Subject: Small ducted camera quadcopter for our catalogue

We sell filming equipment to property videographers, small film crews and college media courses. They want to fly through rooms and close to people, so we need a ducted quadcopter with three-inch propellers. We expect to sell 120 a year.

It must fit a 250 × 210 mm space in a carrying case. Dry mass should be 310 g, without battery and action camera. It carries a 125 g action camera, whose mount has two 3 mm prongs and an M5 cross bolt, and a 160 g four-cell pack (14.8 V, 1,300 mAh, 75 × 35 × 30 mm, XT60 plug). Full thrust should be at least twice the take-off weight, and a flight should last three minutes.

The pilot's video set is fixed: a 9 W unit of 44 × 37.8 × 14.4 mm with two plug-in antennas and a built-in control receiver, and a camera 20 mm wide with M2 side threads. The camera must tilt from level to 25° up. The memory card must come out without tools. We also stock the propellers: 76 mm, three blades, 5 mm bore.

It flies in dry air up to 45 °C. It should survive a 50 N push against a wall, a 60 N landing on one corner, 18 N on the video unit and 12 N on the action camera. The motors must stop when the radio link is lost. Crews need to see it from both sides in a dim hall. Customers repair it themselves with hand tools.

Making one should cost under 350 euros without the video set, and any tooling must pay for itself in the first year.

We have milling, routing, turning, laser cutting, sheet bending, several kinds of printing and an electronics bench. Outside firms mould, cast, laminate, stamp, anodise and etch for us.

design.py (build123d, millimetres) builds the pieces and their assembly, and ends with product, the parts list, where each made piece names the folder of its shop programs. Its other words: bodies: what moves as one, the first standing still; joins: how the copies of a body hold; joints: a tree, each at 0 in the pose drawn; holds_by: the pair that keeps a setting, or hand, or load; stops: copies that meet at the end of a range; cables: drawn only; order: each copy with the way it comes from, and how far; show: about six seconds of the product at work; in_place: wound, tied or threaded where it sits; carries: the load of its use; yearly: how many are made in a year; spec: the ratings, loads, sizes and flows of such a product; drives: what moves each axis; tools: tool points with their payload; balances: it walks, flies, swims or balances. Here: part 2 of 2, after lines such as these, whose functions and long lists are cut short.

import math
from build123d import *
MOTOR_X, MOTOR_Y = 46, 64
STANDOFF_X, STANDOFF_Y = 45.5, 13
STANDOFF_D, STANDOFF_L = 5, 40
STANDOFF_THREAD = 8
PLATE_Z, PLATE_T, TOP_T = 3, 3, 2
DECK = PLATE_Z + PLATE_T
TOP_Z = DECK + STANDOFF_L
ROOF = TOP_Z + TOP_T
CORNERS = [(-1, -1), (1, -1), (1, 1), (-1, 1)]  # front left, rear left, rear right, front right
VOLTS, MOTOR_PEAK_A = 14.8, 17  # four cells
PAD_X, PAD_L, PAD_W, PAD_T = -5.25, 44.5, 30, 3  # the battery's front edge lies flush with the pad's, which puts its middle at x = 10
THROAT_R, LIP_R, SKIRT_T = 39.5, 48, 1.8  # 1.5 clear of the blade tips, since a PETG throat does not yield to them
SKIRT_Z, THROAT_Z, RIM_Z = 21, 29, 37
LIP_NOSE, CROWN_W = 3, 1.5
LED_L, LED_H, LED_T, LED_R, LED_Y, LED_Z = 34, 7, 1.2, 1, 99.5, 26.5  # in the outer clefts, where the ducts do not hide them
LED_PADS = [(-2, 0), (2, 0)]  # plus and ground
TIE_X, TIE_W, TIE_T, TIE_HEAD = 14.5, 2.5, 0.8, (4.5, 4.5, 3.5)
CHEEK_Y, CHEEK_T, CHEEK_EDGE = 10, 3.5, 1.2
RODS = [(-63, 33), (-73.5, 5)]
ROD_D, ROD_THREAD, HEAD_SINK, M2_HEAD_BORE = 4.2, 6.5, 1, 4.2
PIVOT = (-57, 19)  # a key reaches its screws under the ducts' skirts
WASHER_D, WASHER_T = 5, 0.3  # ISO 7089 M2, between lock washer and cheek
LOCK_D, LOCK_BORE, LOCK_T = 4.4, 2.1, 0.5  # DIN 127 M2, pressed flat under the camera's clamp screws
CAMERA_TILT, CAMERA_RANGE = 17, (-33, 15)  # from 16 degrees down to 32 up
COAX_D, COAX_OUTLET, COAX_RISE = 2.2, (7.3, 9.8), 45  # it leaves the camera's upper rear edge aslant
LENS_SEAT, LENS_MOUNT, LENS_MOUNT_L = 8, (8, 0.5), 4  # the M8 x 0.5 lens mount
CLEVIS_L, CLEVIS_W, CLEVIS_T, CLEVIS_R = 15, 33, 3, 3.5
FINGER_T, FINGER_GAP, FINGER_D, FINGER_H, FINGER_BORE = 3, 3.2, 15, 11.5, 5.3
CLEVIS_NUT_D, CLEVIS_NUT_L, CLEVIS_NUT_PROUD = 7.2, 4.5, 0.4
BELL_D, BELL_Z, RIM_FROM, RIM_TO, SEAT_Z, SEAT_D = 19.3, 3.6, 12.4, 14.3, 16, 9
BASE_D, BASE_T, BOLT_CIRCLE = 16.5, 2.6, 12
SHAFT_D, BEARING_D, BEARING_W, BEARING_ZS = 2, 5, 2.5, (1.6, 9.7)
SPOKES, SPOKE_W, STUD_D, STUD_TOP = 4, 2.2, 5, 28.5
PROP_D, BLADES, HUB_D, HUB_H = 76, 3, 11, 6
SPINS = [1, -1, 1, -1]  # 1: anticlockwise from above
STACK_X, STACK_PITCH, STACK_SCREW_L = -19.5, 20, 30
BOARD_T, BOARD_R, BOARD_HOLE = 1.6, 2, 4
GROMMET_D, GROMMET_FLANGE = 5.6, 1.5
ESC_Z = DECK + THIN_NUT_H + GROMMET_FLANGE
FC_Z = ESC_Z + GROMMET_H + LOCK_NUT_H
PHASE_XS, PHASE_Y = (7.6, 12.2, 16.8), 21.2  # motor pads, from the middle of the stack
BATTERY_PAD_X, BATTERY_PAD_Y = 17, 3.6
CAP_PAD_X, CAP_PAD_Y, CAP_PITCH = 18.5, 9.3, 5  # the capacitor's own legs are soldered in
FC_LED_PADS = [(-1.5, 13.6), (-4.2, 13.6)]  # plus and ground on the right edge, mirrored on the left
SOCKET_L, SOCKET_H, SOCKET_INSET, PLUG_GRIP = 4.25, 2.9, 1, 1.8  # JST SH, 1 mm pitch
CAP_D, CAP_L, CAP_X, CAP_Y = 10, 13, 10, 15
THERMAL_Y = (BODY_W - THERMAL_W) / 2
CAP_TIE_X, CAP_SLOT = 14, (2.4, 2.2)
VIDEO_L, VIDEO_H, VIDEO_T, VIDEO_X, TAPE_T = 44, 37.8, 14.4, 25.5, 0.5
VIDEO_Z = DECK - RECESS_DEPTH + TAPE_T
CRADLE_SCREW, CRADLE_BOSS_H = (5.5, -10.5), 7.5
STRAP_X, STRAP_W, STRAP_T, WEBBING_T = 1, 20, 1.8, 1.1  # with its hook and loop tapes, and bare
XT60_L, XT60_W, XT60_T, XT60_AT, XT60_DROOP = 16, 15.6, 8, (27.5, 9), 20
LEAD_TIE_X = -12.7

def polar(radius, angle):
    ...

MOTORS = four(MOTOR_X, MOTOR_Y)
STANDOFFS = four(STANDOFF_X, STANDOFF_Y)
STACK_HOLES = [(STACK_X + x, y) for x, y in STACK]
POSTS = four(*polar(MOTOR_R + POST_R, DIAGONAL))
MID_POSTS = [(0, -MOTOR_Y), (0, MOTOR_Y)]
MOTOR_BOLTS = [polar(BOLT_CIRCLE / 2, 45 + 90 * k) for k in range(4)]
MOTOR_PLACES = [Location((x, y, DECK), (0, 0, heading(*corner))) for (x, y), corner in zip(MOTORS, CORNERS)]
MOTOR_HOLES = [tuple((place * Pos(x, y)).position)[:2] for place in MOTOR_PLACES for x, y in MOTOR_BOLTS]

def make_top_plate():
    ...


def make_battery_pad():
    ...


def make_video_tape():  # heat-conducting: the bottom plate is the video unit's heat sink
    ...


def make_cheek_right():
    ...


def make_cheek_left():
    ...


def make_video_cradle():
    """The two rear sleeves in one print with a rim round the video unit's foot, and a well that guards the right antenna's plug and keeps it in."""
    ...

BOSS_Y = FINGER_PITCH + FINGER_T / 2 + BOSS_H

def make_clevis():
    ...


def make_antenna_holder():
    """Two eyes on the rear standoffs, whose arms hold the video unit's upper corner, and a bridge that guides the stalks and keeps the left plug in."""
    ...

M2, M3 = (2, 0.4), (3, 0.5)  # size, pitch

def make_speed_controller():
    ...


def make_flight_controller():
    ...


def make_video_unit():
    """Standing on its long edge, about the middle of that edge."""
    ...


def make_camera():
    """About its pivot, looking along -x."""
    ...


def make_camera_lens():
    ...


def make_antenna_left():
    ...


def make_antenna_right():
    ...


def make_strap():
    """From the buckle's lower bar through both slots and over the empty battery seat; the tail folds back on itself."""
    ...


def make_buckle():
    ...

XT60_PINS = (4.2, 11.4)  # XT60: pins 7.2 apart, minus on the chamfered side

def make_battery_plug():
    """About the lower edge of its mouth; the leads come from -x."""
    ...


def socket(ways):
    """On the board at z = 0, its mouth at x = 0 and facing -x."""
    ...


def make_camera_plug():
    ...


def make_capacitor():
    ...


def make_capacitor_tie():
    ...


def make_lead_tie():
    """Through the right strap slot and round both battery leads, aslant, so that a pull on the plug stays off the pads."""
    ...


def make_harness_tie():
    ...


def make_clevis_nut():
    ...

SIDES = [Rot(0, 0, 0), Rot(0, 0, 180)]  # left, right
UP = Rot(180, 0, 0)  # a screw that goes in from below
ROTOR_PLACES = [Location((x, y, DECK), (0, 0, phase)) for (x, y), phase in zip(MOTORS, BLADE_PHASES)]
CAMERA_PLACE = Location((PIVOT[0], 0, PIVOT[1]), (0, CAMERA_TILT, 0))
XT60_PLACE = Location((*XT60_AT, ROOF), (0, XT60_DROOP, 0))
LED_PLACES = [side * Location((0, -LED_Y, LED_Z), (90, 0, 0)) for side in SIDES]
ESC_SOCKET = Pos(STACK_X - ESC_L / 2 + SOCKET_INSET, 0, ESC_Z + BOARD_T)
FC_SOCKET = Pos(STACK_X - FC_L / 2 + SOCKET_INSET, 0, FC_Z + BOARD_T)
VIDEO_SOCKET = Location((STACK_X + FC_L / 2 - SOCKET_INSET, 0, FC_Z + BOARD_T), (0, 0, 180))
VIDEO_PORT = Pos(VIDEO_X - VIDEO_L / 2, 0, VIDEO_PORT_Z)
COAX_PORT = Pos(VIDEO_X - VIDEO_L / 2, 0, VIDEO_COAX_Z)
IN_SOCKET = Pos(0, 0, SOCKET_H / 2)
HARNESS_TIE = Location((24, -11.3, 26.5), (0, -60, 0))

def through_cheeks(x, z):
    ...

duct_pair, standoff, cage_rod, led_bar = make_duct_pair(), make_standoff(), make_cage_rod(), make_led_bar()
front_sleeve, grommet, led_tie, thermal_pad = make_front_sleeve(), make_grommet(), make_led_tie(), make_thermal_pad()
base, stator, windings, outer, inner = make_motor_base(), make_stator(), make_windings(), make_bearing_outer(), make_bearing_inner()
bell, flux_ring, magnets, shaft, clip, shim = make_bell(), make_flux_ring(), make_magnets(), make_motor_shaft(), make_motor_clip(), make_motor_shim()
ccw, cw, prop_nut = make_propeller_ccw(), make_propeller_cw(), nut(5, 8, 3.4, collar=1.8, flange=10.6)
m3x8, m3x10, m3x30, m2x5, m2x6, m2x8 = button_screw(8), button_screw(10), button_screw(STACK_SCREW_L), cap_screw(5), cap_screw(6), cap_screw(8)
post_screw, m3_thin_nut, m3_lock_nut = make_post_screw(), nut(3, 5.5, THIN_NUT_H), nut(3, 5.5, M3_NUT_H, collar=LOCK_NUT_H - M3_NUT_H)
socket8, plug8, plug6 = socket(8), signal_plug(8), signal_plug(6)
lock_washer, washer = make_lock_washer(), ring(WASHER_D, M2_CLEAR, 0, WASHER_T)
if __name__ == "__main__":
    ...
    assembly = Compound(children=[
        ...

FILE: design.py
        Pos(0, 0, TOP_Z) * make_top_plate(),  # Top plate-1
        *[side * Pos(0, -MOTOR_Y) * duct_pair for side in SIDES],  # Duct pair
        *[Pos(x, y, PLATE_Z) * UP * post_screw for x, y in POSTS + MID_POSTS + [CRADLE_SCREW]],  # Post screw
        *[Pos(x, y, DECK) * standoff for x, y in STANDOFFS],  # Standoff
        *[Pos(x, y, PLATE_Z) * UP * m3x8 for x, y in STANDOFFS],  # Frame screw
        *[Pos(STANDOFF_X, y, ROOF) * m3x8 for y in (-STANDOFF_Y, STANDOFF_Y)],  # Frame screw
        *[Pos(-STANDOFF_X, y, ROOF + CLEVIS_T) * m3x10 for y in (-STANDOFF_Y, STANDOFF_Y)],  # Clevis screw
        *[Pos(-STANDOFF_X, y, RIM_Z) * front_sleeve for y in (-STANDOFF_Y, STANDOFF_Y)],  # Front sleeve
        Pos(0, 0, DECK) * make_video_cradle(),  # Video cradle-1
        Pos(-STANDOFF_X, 0, ROOF) * make_clevis(),  # Clevis-1
        Location((-STANDOFF_X, -BOSS_Y - CLEVIS_NUT_PROUD, ROOF + FINGER_H), (-90, 0, 0)) * make_clevis_nut(),  # Clevis nut-1
        Pos(0, 0, 0) * make_cheek_left(),  # Cheek left-1
        Pos(0, 0, 0) * make_cheek_right(),  # Cheek right-1
        *[Location((x, -CHEEK_Y, z), (-90, 0, 0)) * cage_rod for x, z in RODS],  # Cage rod
        *[place * m2x8 for rod in RODS for place in through_cheeks(*rod)],  # Cage screw
        CAMERA_PLACE * make_camera(),  # Camera-1
        CAMERA_PLACE * make_camera_lens(),  # Camera lens-1
        *[place * m2x6 for place in through_cheeks(*PIVOT)],  # Camera screw
        *[place * Pos(0, 0, -LOCK_T) * lock_washer for place in through_cheeks(*PIVOT)],  # Spring lock washer
        *[place * Pos(0, 0, -LOCK_T - WASHER_T) * washer for place in through_cheeks(*PIVOT)],  # Camera washer
        *[place * base for place in MOTOR_PLACES],  # Motor base
        *[place * stator for place in MOTOR_PLACES],  # Stator
        *[place * windings for place in MOTOR_PLACES],  # Windings
        *[place * Pos(0, 0, z) * outer for z in BEARING_ZS for place in MOTOR_PLACES],  # Bearing outer ring
        *[place * Pos(0, 0, z) * inner for z in BEARING_ZS for place in ROTOR_PLACES],  # Bearing inner ring
        *[place * bell for place in ROTOR_PLACES],  # Bell
        *[place * flux_ring for place in ROTOR_PLACES],  # Flux ring
        *[place * magnets for place in ROTOR_PLACES],  # Rotor magnets
        *[place * shaft for place in ROTOR_PLACES],  # Motor shaft
        *[place * shim for place in ROTOR_PLACES],  # Motor shim
        *[place * clip for place in ROTOR_PLACES],  # Motor clip
        *[Pos(x, y, PLATE_Z) * UP * m2x5 for x, y in MOTOR_HOLES],  # Motor screw
        *[place * Pos(0, 0, SEAT_Z) * ccw for place in ROTOR_PLACES[0::2]],  # Propeller CCW
        *[place * Pos(0, 0, SEAT_Z) * cw for place in ROTOR_PLACES[1::2]],  # Propeller CW
        *[place * Pos(0, 0, SEAT_Z + HUB_H) * prop_nut for place in ROTOR_PLACES],  # Propeller nut
        *[Pos(x, y, PLATE_Z) * UP * m3x30 for x, y in STACK_HOLES],  # Stack screw
        *[Pos(x, y, DECK) * m3_thin_nut for x, y in STACK_HOLES],  # Stack nut
        *[Pos(x, y, z - GROMMET_FLANGE) * grommet for z in (ESC_Z, FC_Z) for x, y in STACK_HOLES],  # Grommet
        *[Pos(x, y, z + BOARD_T + GROMMET_FLANGE) * m3_lock_nut for z in (ESC_Z, FC_Z) for x, y in STACK_HOLES],  # Stack lock nut
        *[Pos(STACK_X, 0, DECK) * side * Pos(0, -THERMAL_Y) * thermal_pad for side in SIDES],  # Thermal pad
        Pos(STACK_X, 0, ESC_Z) * make_speed_controller(),  # Speed controller-1
        Pos(STACK_X, 0, FC_Z) * make_flight_controller(),  # Flight controller-1
        *[place * socket8 for place in (ESC_SOCKET, FC_SOCKET)],  # Stack socket
        *[place * IN_SOCKET * plug8 for place in (ESC_SOCKET, FC_SOCKET)],  # Stack plug
        VIDEO_SOCKET * socket(6),  # Video socket-1
        *[place * plug6 for place in (VIDEO_SOCKET * IN_SOCKET, VIDEO_PORT)],  # Video plug
        COAX_PORT * make_camera_plug(),  # Camera plug-1
        Pos(CAP_X, CAP_Y, DECK + CAP_D / 2) * make_capacitor(),  # Capacitor-1
        Pos(CAP_TIE_X, CAP_Y, DECK + CAP_D / 2) * make_capacitor_tie(),  # Capacitor tie-1
        *[place * led_bar for place in LED_PLACES],  # LED bar
        *[side * Location((x, -LED_Y, 0), (0, 0, 180)) * led_tie for side in SIDES for x in (-TIE_X, TIE_X)],  # LED tie
        Pos(VIDEO_X, 0, VIDEO_Z - TAPE_T) * make_video_tape(),  # Video tape-1
        Pos(VIDEO_X, 0, VIDEO_Z) * make_video_unit(),  # Video unit-1
        HARNESS_TIE * make_harness_tie(),  # Harness tie-1
        Pos(STANDOFF_X, 0, RIM_Z) * make_antenna_holder(),  # Antenna holder-1
        Pos(0, 0, 0) * make_antenna_left(),  # Antenna left-1
        Pos(0, 0, 0) * make_antenna_right(),  # Antenna right-1
        Pos(PAD_X, 0, ROOF) * make_battery_pad(),  # Battery pad-1
        Pos(STRAP_X, 0, 0) * make_strap(),  # Strap-1
        Pos(STRAP_X, 0, 0) * make_buckle(),  # Buckle-1
        XT60_PLACE * make_battery_plug(),  # Battery plug-1
        Location((LEAD_TIE_X, 0, TOP_Z + TOP_T / 2), (0, 45, 0)) * make_lead_tie(),  # Lead tie-1
    ])


# ---------------------------------------------------------------- wiring

def lead(d, colour, points, bodies=()):
    """A wire through these points; it lies on the frame unless bodies names another for its first points."""
    points = [Vector(*p) for p in points]
    ways = [(points[min(k + 1, len(points) - 1)] - points[max(k - 1, 0)]).normalized() for k in range(len(points))]
    on = list(bodies) + ["frame"] * len(points)
    return {"d": d, "finish": f"{colour} rubber", "through": [[body, [round(v, 2) for v in p], [round(v, 3) for v in way]] for body, p, way in zip(on, points, ways)]}


def twisted(colours, route, starts, ends, radius=1.15, lay=34, step=4.5):
    """Wires laid up round a route, fanned out to their pins at both ends."""
    centre = Edge.make_spline([Vector(*p) for p in route])
    count = round(centre.length / step)
    frames, across = [], Vector(0, 1, 0)
    for k in range(count + 1):
        way = centre % (k / count)
        across = (across - way * across.dot(way)).normalized()
        frames.append((centre @ (k / count), across, way.cross(across), 360 * k / count * centre.length / lay))
    wires = []
    for n, (colour, start, end) in enumerate(zip(colours, starts, ends)):
        turns = [(at, u, v, polar(radius, angle + 360 * n / len(colours))) for at, u, v, angle in frames]
        wires.append(lead(HARNESS_WIRE_D, colour, [*start, *[tuple(at + u * a + v * b) for at, u, v, (a, b) in turns], *end]))
    return wires


def pins(place, ways, reach):
    """For each way of a plug, from pin 1: where its wire leaves the grip, and a point reach further out."""
    return [[tuple((place * Pos(-PLUG_GRIP - out, (ways - 1) / 2 - k, 0)).position) for out in (0, reach)] for k in range(ways)]


def swept_pins(place, ways, side, radius=3.3):
    """For each way of a plug: a quarter turn to one side, from where its wire leaves the grip."""
    turn = [polar(radius, angle) for angle in (0, 15, 45, 75)]
    return [[tuple((place * Pos(-PLUG_GRIP - out, (ways - 1) / 2 - k + side * (radius - across), 0)).position) for across, out in turn] for k in range(ways)]


def phase_leads(corner, place):
    sx, sy = corner
    wires = []
    for k, pad_x in enumerate(sorted(STACK_X + sx * x for x in PHASE_XS)):
        across = (1 - k) * sy * 1.65
        on_arm = lambda back, z: tuple((place * Pos(-back, across, z)).position)
        pad = (pad_x, sy * PHASE_Y, ESC_Z + BOARD_T + 0.8)
        if sx < 0:
            bend = [on_arm(27, 1.1), (pad_x / 2 - 14.5, sy * (PHASE_Y + 12), DECK + 3.6), (pad_x, sy * (PHASE_Y + 3.5), pad[2])]
        else:
            bend = [on_arm(33, 0.9), (pad_x / 2 + 14, sy * (PHASE_Y + 11.5 - 2 * k), DECK + 3), (pad_x + 6, sy * (PHASE_Y + 8 - 1.4 * k), pad[2] - 0.5), (pad_x + 1, sy * (PHASE_Y + 3), pad[2])]
        wires.append(lead(1.6, "black", [on_arm(BASE_D / 2 + 3, 1.2), on_arm(20, 0.9), *bend, pad]))
    return wires


def battery_lead(colour, side, pin, arch):
    pad = (STACK_X + BATTERY_PAD_X, side * BATTERY_PAD_Y, ESC_Z + BOARD_T)
    cup = [tuple((XT60_PLACE * Pos(-XT60_L - out, 0, pin)).position) for out in (7, 3)]
    return lead(3.2, colour, [pad, *arch, *cup])


def capacitor_leg(colour, side):
    """side -1: plus, the leg nearer to the battery's plus pad."""
    can = (CAP_X - CAP_L / 2, CAP_Y + side * CAP_PITCH / 2, DECK + CAP_D / 2)
    x, y, z = STACK_X + CAP_PAD_X, CAP_PAD_Y + side * CAP_PITCH / 2, ESC_Z + BOARD_T
    return lead(0.8, colour, [can, (can[0] - 1.5, can[1] - 0.7, can[2] + 0.4), (x + 1.2, y + 2.4, z + 1.4), (x + 0.2, y + 0.5, z + 1), (x, y, z)])


def camera_lead():
    """Its loop over the stack is the slack for the tilt, and for plugging in."""
    outlet = CAMERA_PLACE * Location((COAX_OUTLET[0], 0, COAX_OUTLET[1]), (0, -COAX_RISE, 0))
    stiff = [tuple((outlet * Pos(out, 0, 0)).position) for out in (0, 3)]
    return lead(COAX_D, "black", [*stiff, *COAX_ROUTE, *[tuple((COAX_PORT * Pos(-PLUG_GRIP - out, 0, 0)).position) for out in (3, 0)]], ["camera"] * 2)


def led_leads(side):
    """side -1: left. Plus and ground from the flight controller, one above the other between the rings' skirts, to the back of the bar."""
    wires = []
    for colour, lift, (x, y), (bar_x, _) in zip(("red", "black"), (0, 1.2), FC_LED_PADS, LED_PADS):
        start, end = (STACK_X + x, side * y, FC_Z + BOARD_T + 0.4), (-side * bar_x, side * LED_Y, LED_Z)
        cleft = [(at_x, side * at_y, SKIRT_Z + 1 + lift) for at_x, at_y in LED_ROUTE]
        wires.append(lead(0.8, colour, [start, (start[0] + 1, side * (y + 2 - x / 3), start[2] + 2.6), *cleft, (end[0], side * (LED_Y - 4.5), LED_Z - 0.5), end]))
    return wires


LED_ROUTE = [(-6, 36), (-3.6, MOTOR_Y - 10), (-3.6, MOTOR_Y), (-3.6, MOTOR_Y + 10)]  # between the middle post and the front ring
COAX_ROUTE = [(-39.5, -2.5, 29), (-32.5, -4.5, 29), (-26.5, -0.5, 28.5), (-24.5, 7.5, 28), (-19.5, 12.5, 28), (-14.5, 8.5, 29), (-10.5, 2.5, 30.5), (-5.5, 0.3, 31.7)]
HARNESS_WIRE_D = 0.8  # 28 AWG, the thickest that a JST SH contact takes
HARNESS_ROUTE = [(1.5, -9.5, 23), (4.5, -12.8, 22.5), (8.5, -13, 19.5), (12, -11, 15.5), (18, -11, 15.5), (21.5, -12.8, 23), (28, -12.6, 29), (36, -11, 31.5), (38, -10, 37),
                 (32, -10, 40), (26.5, -9.8, 35.5), (23.8, -9.9, 27), (19, -9, 19), (12, -9.4, 22.5), (7, -11, 28.5), (2, -12, 30), (-1, -9.5, 29)]

# Rails
#   VBAT  14.8 V (16.8 full) from the XT60 plug, 57 A at full throttle and 69 A for the tenths of a second in which all rotors run up: 14 AWG leads to the
#         speed controller, which bears full throttle steadily on its thermal pads; the 470 uF capacitor, a ceramic at each half bridge and a 17 V suppressor take the surges
#   VBAT  1 A over the stack harness to the flight controller, and on from there to the LED bars (0.015 A each)
#   10 V  0.9 A for the video unit, step-down converter on the flight controller; 10 V 0.03 A for the gate drivers, regulator on the speed controller
#   5 V   0.3 A, step-down converter on the flight controller; 3.3 V 0.15 A, a regulator on each of the two stack boards
# Loads
#   Motors 1 to 4, 17 A peak each: channels 1 to 4 of the speed controller, three 22 AWG leads each; no brakes; back EMF in place of encoders
#   Motor commands, current signal: stack harness, 8 ways. Gyro: on the flight controller's SPI
#   Video unit: video harness, 6 ways (supply, serial link, control signal). Camera: coaxial bundle, plugged into the video unit
#   Stop: the radio's disarm switch and the signal-loss cut-off shut all gates; a channel shuts its own when its rotor stalls; pulling the XT60 cuts every rail
#   The flight battery is not fitted. As is usual on such craft there is no fuse; the flight controller reads the shunts and holds the mean current under the plug's 60 A
cables = [
    *[wire for corner, place in zip(CORNERS, MOTOR_PLACES) for wire in phase_leads(corner, place)],
    battery_lead("#c8241c", 1, XT60_PINS[1], [(-2.4, 4.4, 13.2), (-2.1, 8.5, 17), (-2.3, 14.5, 24), (-8.5, 22, 32), (-16.6, 25.7, 42.8), (-17.8, 23.8, 52), (-14, 18.5, 60.5), (-7, 12.5, 66)]),
    battery_lead("black", -1, XT60_PINS[0], [(-2, -3.2, 13), (0.4, 1, 15.8), (1.4, 9, 17), (2, 16, 22), (-1, 21, 31), (-8.5, 22.5, 38.5), (-13.6, 22.9, 45.8), (-14, 20.5, 53.5), (-10.5, 15, 59)]),
    capacitor_leg("red", -1), capacitor_leg("black", 1),
    *[lead(0.7, colour, [*low, (low[1][0] - 1.8, low[1][1], low[1][2] + 1.2), (low[1][0] - 2.8, low[1][1], (low[1][2] + high[1][2]) / 2), (low[1][0] - 1.8, low[1][1], high[1][2] - 1.2), *high[::-1]])
      for colour, low, high in zip(["black", "red"] + ["white"] * 6, pins(ESC_SOCKET * IN_SOCKET, 8, 1), pins(FC_SOCKET * IN_SOCKET, 8, 4))],
    *twisted(["#c8241c", "black"] + ["white"] * 4, HARNESS_ROUTE, swept_pins(VIDEO_SOCKET * IN_SOCKET, 6, 1), [p[::-1] for p in swept_pins(VIDEO_PORT, 6, -1)]),
    camera_lead(),
    *led_leads(-1), *led_leads(1),
]

# ---------------------------------------------------------------- product

GREEN = "#4be60f plastic"
PRINT = "PETG"
PLATE = "aluminium 7075-T6"
GAP_FILLER = "silicone"
MOTOR = "brushless outrunner motor 1507, 3600 KV, 16.8 V 17 A, M5 shaft"
CAMERA = "digital FPV camera, 20 mm, with lens"
STRAP = "hook-and-loop battery strap 20 x 200 with steel buckle"
TIE = {"bought": "cable tie 2.5 x 100, nylon, 80 N", "material": "pa66", "finish": "#7fd63a plastic", "grams": 0.15, "flexible": True}
ROTORS = ["front left rotor", "rear left rotor", "rear right rotor", "front right rotor"]
STATOR_PARTS = lambda n: [f"Motor base-{n}", f"Stator-{n}", f"Windings-{n}", f"Bearing outer ring-{n}", f"Bearing outer ring-{n + 4}"]
ROTOR_PARTS = lambda n: [f"{name}-{n}" for name in ("Bell", "Flux ring", "Rotor magnets", "Motor shaft", "Motor shim", "Motor clip", "Bearing inner ring")] + [f"Bearing inner ring-{n + 4}"]
PROPELLERS = ["Propeller CCW-1", "Propeller CW-1", "Propeller CCW-2", "Propeller CW-2"]
COLUMNS = [("Cheek left-1", "Duct pair-1", "Front sleeve-1"), ("Video cradle-1", "Duct pair-1", "Antenna holder-1"),
           ("Video cradle-1", "Duct pair-2", "Antenna holder-1"), ("Cheek right-1", "Duct pair-2", "Front sleeve-2")]  # what is pressed onto each standoff, from below
ABOVE, BELOW, LEFT, RIGHT, AHEAD, BEHIND = [0, 0, 1], [0, 0, -1], [0, -1, 0], [0, 1, 0], [-1, 0, 0], [1, 0, 0]


def copies(name, *numbers):
    return [f"{name}-{n}" for n in numbers]


def put(names, way, travel):
    return {"put": names, "from": way, "travel": travel}


def thread(d, pitch, start, end, male=False):
    return {"male": male, "d": d, "pitch": pitch, "from": list(start), "to": list(end)}


def made(folder, material, finish, **more):
    return {"folder": folder, "material": material, "finish": finish, **more}


def bought(name, material, finish, grams, **more):
    return {"bought": name, "material": material, "finish": finish, "grams": grams, **more}


def both_ends(d, pitch, length, depth):
    return [thread(d, pitch, (0, 0, 0), (0, 0, depth)), thread(d, pitch, (0, 0, length), (0, 0, length - depth))]


def duct_group(n):
    return {"group": f"duct {n}", "steps": [
        {"put": [f"Duct pair-{n}"]}, put([f"LED bar-{n}"], (LEFT, RIGHT)[n - 1], 25), {"put": copies("LED tie", 2 * n - 1, 2 * n), "in_place": "tied"}]}


def clamp_screw_group(n):
    tip = (RIGHT, LEFT)[n - 1]
    return {"group": f"clamp screw {n}", "steps": [{"put": [f"Camera screw-{n}"]}, put([f"Spring lock washer-{n}"], tip, 8), put([f"Camera washer-{n}"], tip, 8)]}


def board_group(name, board, first, sockets):
    return {"group": name, "steps": [{"put": [board]}, put(sockets, ABOVE, 10), put(copies("Grommet", *range(first, first + 4)), ABOVE, 10)]}


product = {
    "name": "Ducted cinewhoop FPV quadcopter",
    "yearly": 120,
    "pieces": {
        "Bottom plate": made("bottom_plate", PLATE, "black anodised"),
        "Top plate": made("top_plate", PLATE, "black anodised"),
        "Duct pair": made("duct_pair", PRINT, GREEN),
        "Cheek left": made("cheek_left", PRINT, GREEN),
        "Cheek right": made("cheek_right", PRINT, GREEN),
        "Clevis": made("clevis", PRINT, GREEN),
        "Antenna holder": made("antenna_holder", PRINT, GREEN),
        "Front sleeve": made("front_sleeve", PRINT, GREEN),
        "Video cradle": made("video_cradle", PRINT, GREEN),
        "Standoff": made("standoff", "aluminium 6061-T6", "black anodised", threads=both_ends(*M3, STANDOFF_L, STANDOFF_THREAD)),
        "Cage rod": made("cage_rod", "aluminium 6061-T6", "#0b9078 anodised", threads=both_ends(*M2, 2 * CHEEK_Y, ROD_THREAD)),
        "Battery pad": made("battery_pad", "rubber EPDM", "black rubber"),
        "Video tape": made("video_tape", "foam", "dark grey foam"),
        "Thermal pad": made("thermal_pad", GAP_FILLER, "dark grey rubber"),
        "Speed controller": made("speed_controller", "FR4", "black plastic"),
        "Flight controller": made("flight_controller", "FR4", "black plastic"),
        "LED bar": made("led_bar", "FR4", "white plastic"),
        "Motor base": bought(MOTOR, "aluminium 7075", "black anodised", 1.8, threads=[thread(2, 0.4, (x, y, 0), (x, y, BASE_T)) for x, y in MOTOR_BOLTS]),
        "Stator": bought(MOTOR, "silicon steel", "dark green paint", 4),
        "Windings": bought(MOTOR, "copper", "copper", 2.4),
        "Bearing outer ring": bought(MOTOR, "bearing steel", "steel", 0.15),
        "Bearing inner ring": bought(MOTOR, "bearing steel", "steel", 0.07),
        "Bell": bought(MOTOR, "aluminium 7075", "black anodised", 0.9),
        "Flux ring": bought(MOTOR, "steel", "black paint", 2.8),
        "Rotor magnets": bought(MOTOR, "neodymium", "nickel", 2.4),
        "Motor shaft": bought(MOTOR, "steel", "steel", 1.4, threads=[thread(STUD_D, 0.8, (0, 0, STUD_TOP), (0, 0, SEAT_Z + HUB_H - 1), male=True)]),
        "Motor shim": bought(MOTOR, "brass", "brass", 0.01),
        "Motor clip": bought(MOTOR, "spring steel", "blackened steel", 0.03),
        "Propeller CCW": bought("three-blade propeller 3 inch, 5 mm bore, anticlockwise", "polycarbonate", "#4a4c4a plastic", 1.7),
        "Propeller CW": bought("three-blade propeller 3 inch, 5 mm bore, clockwise", "polycarbonate", "#4a4c4a plastic", 1.7),
        "Propeller nut": bought("low flanged nylon-insert lock nut M5", "steel", "zinc steel", 1.2, threads=[thread(STUD_D, 0.8, (0, 0, 0), (0, 0, 5.2))]),
        "Camera": bought(CAMERA, "aluminium", "grey paint", 5.7, threads=[
            thread(*LENS_MOUNT, (-LENS_SEAT, 0, 0), (LENS_MOUNT_L + 1 - LENS_SEAT, 0, 0)), *[thread(*M2, (0, side * CHEEK_Y, 0), (0, side * (CHEEK_Y - 4), 0)) for side in (-1, 1)]]),
        "Camera lens": bought(CAMERA, "glass and aluminium", "#222226 plastic", 2.5, threads=[thread(*LENS_MOUNT, (LENS_MOUNT_L - LENS_SEAT, 0, 0), (-LENS_SEAT, 0, 0), male=True)]),
        "Video unit": bought("digital FPV air unit 44 x 37.8 x 14.4, 7.4 to 17.6 V 9 W, with control receiver", "aluminium", "#b4b6b4 paint", 37.6),
        "Antenna left": bought("5.8 GHz stub antenna with MMCX elbow, left", "coaxial cable and ABS", "#1c1c20 plastic", 3.7),
        "Antenna right": bought("5.8 GHz stub antenna with MMCX elbow, right", "coaxial cable and ABS", "#1c1c20 plastic", 3.7),
        "Strap": bought(STRAP, "fabric", "#1d1d22 fabric", 3),
        "Buckle": bought(STRAP, "steel", "chrome", 0.9),
        "Battery plug": bought("XT60 plug, male, 60 A, for a 14.8 V lithium-polymer pack", "pa66", "#ffa412 plastic", 3.4),
        "Capacitor": bought("low-ESR electrolytic capacitor 470 uF 35 V, 10 x 13", "aluminium", "black plastic", 1.7),
        "Stack socket": bought("JST SH socket SM08B-SRSS-TB, 8 ways", "pa66", "#d8c8a4 plastic", 0.15),
        "Video socket": bought("JST SH socket SM06B-SRSS-TB, 6 ways", "pa66", "#d8c8a4 plastic", 0.12),
        "Stack plug": bought("JST SH plug SHR-08V-S, 8 ways", "pa66", "white plastic", 0.08),
        "Video plug": bought("JST SH plug SHR-06V-S, 6 ways", "pa66", "white plastic", 0.06),
        "Camera plug": bought("keyed micro-coaxial plug on the camera's lead", "pa66", "black plastic", 0.1),
        "Grommet": bought("silicone damping grommet M3 for a 4 mm hole", "silicone", "#1560a8 rubber", 0.09),
        "Clevis nut": bought("knurled heat-set insert M5 x 4.5", "stainless steel", "stainless steel", 0.7, threads=[thread(5, 0.8, (0, 0, 0), (0, 0, CLEVIS_NUT_L))]),
        "LED tie": TIE, "Capacitor tie": TIE, "Harness tie": TIE, "Lead tie": {**TIE, "finish": "black plastic"},
        "Frame screw": {"bought": "ISO7380 M3x8", "finish": "stainless steel"},
        "Clevis screw": {"bought": "ISO7380 M3x10", "finish": "stainless steel"},
        "Stack screw": {"bought": "ISO7380 M3x30", "finish": "blackened steel"},
        "Stack nut": {"bought": "ISO4035 M3"},
        "Stack lock nut": {"bought": "ISO10511 M3", "finish": "#1560a8 anodised"},  # aluminium nuts to the steel standard's sizes
        "Motor screw": {"bought": "ISO4762 M2x5", "finish": "blackened steel"},
        "Camera screw": {"bought": "ISO4762 M2x6", "finish": "stainless steel"},
        "Spring lock washer": bought("spring lock washer M2, DIN 127 B, 2.1 x 4.4 x 0.5", "zinc steel", "zinc steel", 0.04),
        "Camera washer": {"bought": "ISO7089 M2", "finish": "stainless steel"},
        "Cage screw": {"bought": "ISO4762 M2x8", "finish": "stainless steel"},
        "Post screw": {"bought": "TAPPING 2.2x9.5"},
    },
    "bodies": {
        "frame": ["Bottom plate-1"],
        **{rotor: ROTOR_PARTS(n) + [propeller, f"Propeller nut-{n}"] for n, (rotor, propeller) in enumerate(zip(ROTORS, PROPELLERS), 1)},
        "camera": ["Camera-1", "Camera lens-1", "Camera screw-1", "Camera screw-2"],
    },

    "joins": [
        ["Clevis nut-1", "Clevis-1", "press"],  # set in hot, so that the plastic fills its knurl
        *[[piece, f"Standoff-{n}", "press"] for n, column in enumerate(COLUMNS, 1) for piece in column],
        ["Battery pad-1", "Top plate-1", "glue"],  # self-adhesive sheet
        ["Video tape-1", "Bottom plate-1", "glue"], ["Video unit-1", "Video tape-1", "glue"],  # adhesive on both faces
        *[[pad, "Bottom plate-1", "glue"] for pad in copies("Thermal pad", 1, 2)],  # adhesive on the lower face
        ["Stack socket-1", "Speed controller-1", "solder"], ["Stack socket-2", "Flight controller-1", "solder"], ["Video socket-1", "Flight controller-1", "solder"],
        ["Stack plug-1", "Stack socket-1", "press"], ["Stack plug-2", "Stack socket-2", "press"],
        ["Video plug-1", "Video socket-1", "press"], ["Video plug-2", "Video unit-1", "press"], ["Camera plug-1", "Video unit-1", "press"],
        ["Antenna left-1", "Video unit-1", "press"], ["Antenna right-1", "Video unit-1", "press"],  # MMCX plugs click in; taken as pressed
        ["Capacitor tie-1", "Capacitor-1", "tie"],  # and through two slots of the bottom plate
        ["Lead tie-1", "Top plate-1", "tie"],  # and round the battery leads
        *[[f"LED tie-{n}", f"{other}-{(n + 1) // 2}", "tie"] for n in range(1, 5) for other in ("LED bar", "Duct pair")],
    ],
    "joints": [
        *[{"name": rotor, "type": "hinge", "on": "frame", "moves": rotor, "at": [x, y, DECK + SEAT_Z], "axis": [0, 0, spin]} for rotor, (x, y), spin in zip(ROTORS, MOTORS, SPINS)],
        # The two side screws are slackened to set the tilt, and clamp the camera between the cheeks
        {"name": "camera tilt", "type": "hinge", "on": "frame", "moves": "camera", "at": [PIVOT[0], 0, PIVOT[1]], "axis": [0, 1, 0], "range": list(CAMERA_RANGE), "holds_by": ["Camera-1", "Cheek left-1"]},
    ],
    "stops": [{"joint": "camera tilt", "at": CAMERA_RANGE[0], "between": ["Camera lens-1", "Cage rod-2"]},
              {"joint": "camera tilt", "at": CAMERA_RANGE[1], "between": ["Camera lens-1", "Cage rod-1"]}],
    # 3600 rpm/V gives 2.65 mN m an ampere, less 1 A of losses: 0.025 N m at 10.5 A, 0.042 N m at 17 A
    # A propeller takes 0.034 N m for 3.6 N at 38,000 rpm, and 0.014 N m to hover 0.6 kg at 24,000 rpm
    "drives": [{"joint": rotor, "by": [f"Stator-{n}", f"Rotor magnets-{n}"], "rated": 0.025, "peak": 0.042, "speed": 38000 * 6, "brake": False} for n, rotor in enumerate(ROTORS, 1)],
    "tools": [{"on": "Clevis-1", "at": [-STANDOFF_X, 0, ROOF + FINGER_H], "payload_kg": 0.125}],  # the action camera, which brings its own bolt, is not fitted
    "balances": True,
    "cables": cables,
    # Frame, clevis and cage screws, which lie in or beside prints, come with a nylon patch and go in dry
    "order": [
        {"put": ["Bottom plate-1"]},
        *[put(STATOR_PARTS(n) + ROTOR_PARTS(n), ABOVE, 40) for n in range(1, 5)],
        put(copies("Motor screw", *range(1, 17)), BELOW, 10),
        put(copies("Stack screw", 1, 2, 3, 4), BELOW, 35), put(copies("Stack nut", 1, 2, 3, 4), ABOVE, 30), put(copies("Thermal pad", 1, 2), ABOVE, 30),
        board_group("speed controller", "Speed controller-1", 1, ["Stack socket-1"]), put(["@speed controller"], ABOVE, 30),
        put(copies("Stack lock nut", 1, 2, 3, 4), ABOVE, 25), put(["Stack plug-1"], AHEAD, 4),
        put(["Capacitor-1"], ABOVE, 20), {"put": ["Capacitor tie-1"], "in_place": "tied"},
        board_group("flight controller", "Flight controller-1", 5, ["Stack socket-2", "Video socket-1"]), put(["@flight controller"], ABOVE, 20),
        put(copies("Stack lock nut", 5, 6, 7, 8), ABOVE, 15), put(["Stack plug-2"], AHEAD, 4), put(["Video plug-1"], BEHIND, 4),
        # The standoffs stand bare while their lower screws are tightened; every print is then pressed down over them
        put(copies("Standoff", 1, 2, 3, 4), ABOVE, 10), put(copies("Frame screw", 1, 2, 3, 4), BELOW, 12),
        put(["Video tape-1"], ABOVE, 45), put(["Video cradle-1"], ABOVE, 45), put(["Post screw-7"], BELOW, 15),
        clamp_screw_group(1), clamp_screw_group(2),
        {"group": "cage", "steps": [
            {"put": ["Cheek right-1"]}, put(copies("Cage rod", 1, 2), LEFT, 25), put(copies("Cage screw", 2, 4), RIGHT, 12),
            put(["Camera-1", "Camera lens-1"], LEFT, 25), put(["@clamp screw 2"], RIGHT, 10),
            put(["Cheek left-1"], LEFT, 15), put(copies("Cage screw", 1, 3), LEFT, 12), put(["@clamp screw 1"], LEFT, 10)]},
        put(["@cage"], ABOVE, 50),
        duct_group(1), put(["@duct 1"], ABOVE, 50), duct_group(2), put(["@duct 2"], ABOVE, 50), put(copies("Post screw", *range(1, 7)), BELOW, 15),
        {"group": "video", "steps": [{"put": ["Video unit-1"]}, put(["Antenna left-1", "Antenna right-1"], BEHIND, 30), put(["Antenna holder-1"], BEHIND, 20)]},
        put(["@video"], ABOVE, 45), put(["Video plug-2", "Camera plug-1"], AHEAD, 4), {"put": ["Harness tie-1"], "in_place": "tied"},
        put(copies("Front sleeve", 1, 2), ABOVE, 15),
        put(["Top plate-1"], ABOVE, 12), put(copies("Frame screw", 5, 6), ABOVE, 12),
        {"group": "clevis", "steps": [{"put": ["Clevis-1"]}, put(["Clevis nut-1"], LEFT, 10)]}, put(["@clevis"], ABOVE, 20), put(copies("Clevis screw", 1, 2), ABOVE, 25),
        put(["Battery pad-1"], ABOVE, 20), put(["Battery plug-1"], ABOVE, 25), {"put": ["Lead tie-1"], "in_place": "tied"}, {"put": ["Strap-1", "Buckle-1"], "in_place": "threaded"},
        put(PROPELLERS, ABOVE, 25), put(copies("Propeller nut", 1, 2, 3, 4), ABOVE, 15),
    ],
    "show": [
        {"light": True, "seconds": 0.5},
        {"move": {"camera tilt": CAMERA_RANGE[1]}, "seconds": 0.7},
        {"move": {"camera tilt": -CAMERA_TILT}, "seconds": 0.8},
        {"move": {"camera tilt": 0, **{rotor: 360 for rotor in ROTORS}}, "seconds": 1},
        {"move": {rotor: 3600 for rotor in ROTORS}, "seconds": 3.5, "steady": True},
    ],
    "carries": [{"on": ["Battery pad-1"], "newtons": 4}, {"on": ["Clevis-1"], "newtons": 3.1}],  # battery and action camera at full thrust, 2.5 g
    "spec": {
        "grams": 310,
        "size": [188, 224, None], "volts": VOLTS,
        "loads": [
            {"on": "Motor base-1", "newtons": 3.6, "way": ABOVE},  # full thrust
            {"on": "Duct pair-1", "newtons": 50, "way": RIGHT, "at": [-MOTOR_X, -MOTOR_Y - LIP_R, RIM_Z - LIP_NOSE]},  # a bump against a wall
            {"on": "Duct pair-1", "newtons": 60, "way": ABOVE, "at": [*POSTS[0], 0]},  # a hard landing on one foot, 10 g
            {"on": "Video unit-1", "newtons": 18, "way": AHEAD},  # a knock of 50 g
            {"on": "Clevis-1", "newtons": 12, "way": AHEAD, "at": [-STANDOFF_X, 0, ROOF + FINGER_H]},  # the action camera at 10 g
        ],
    },
}
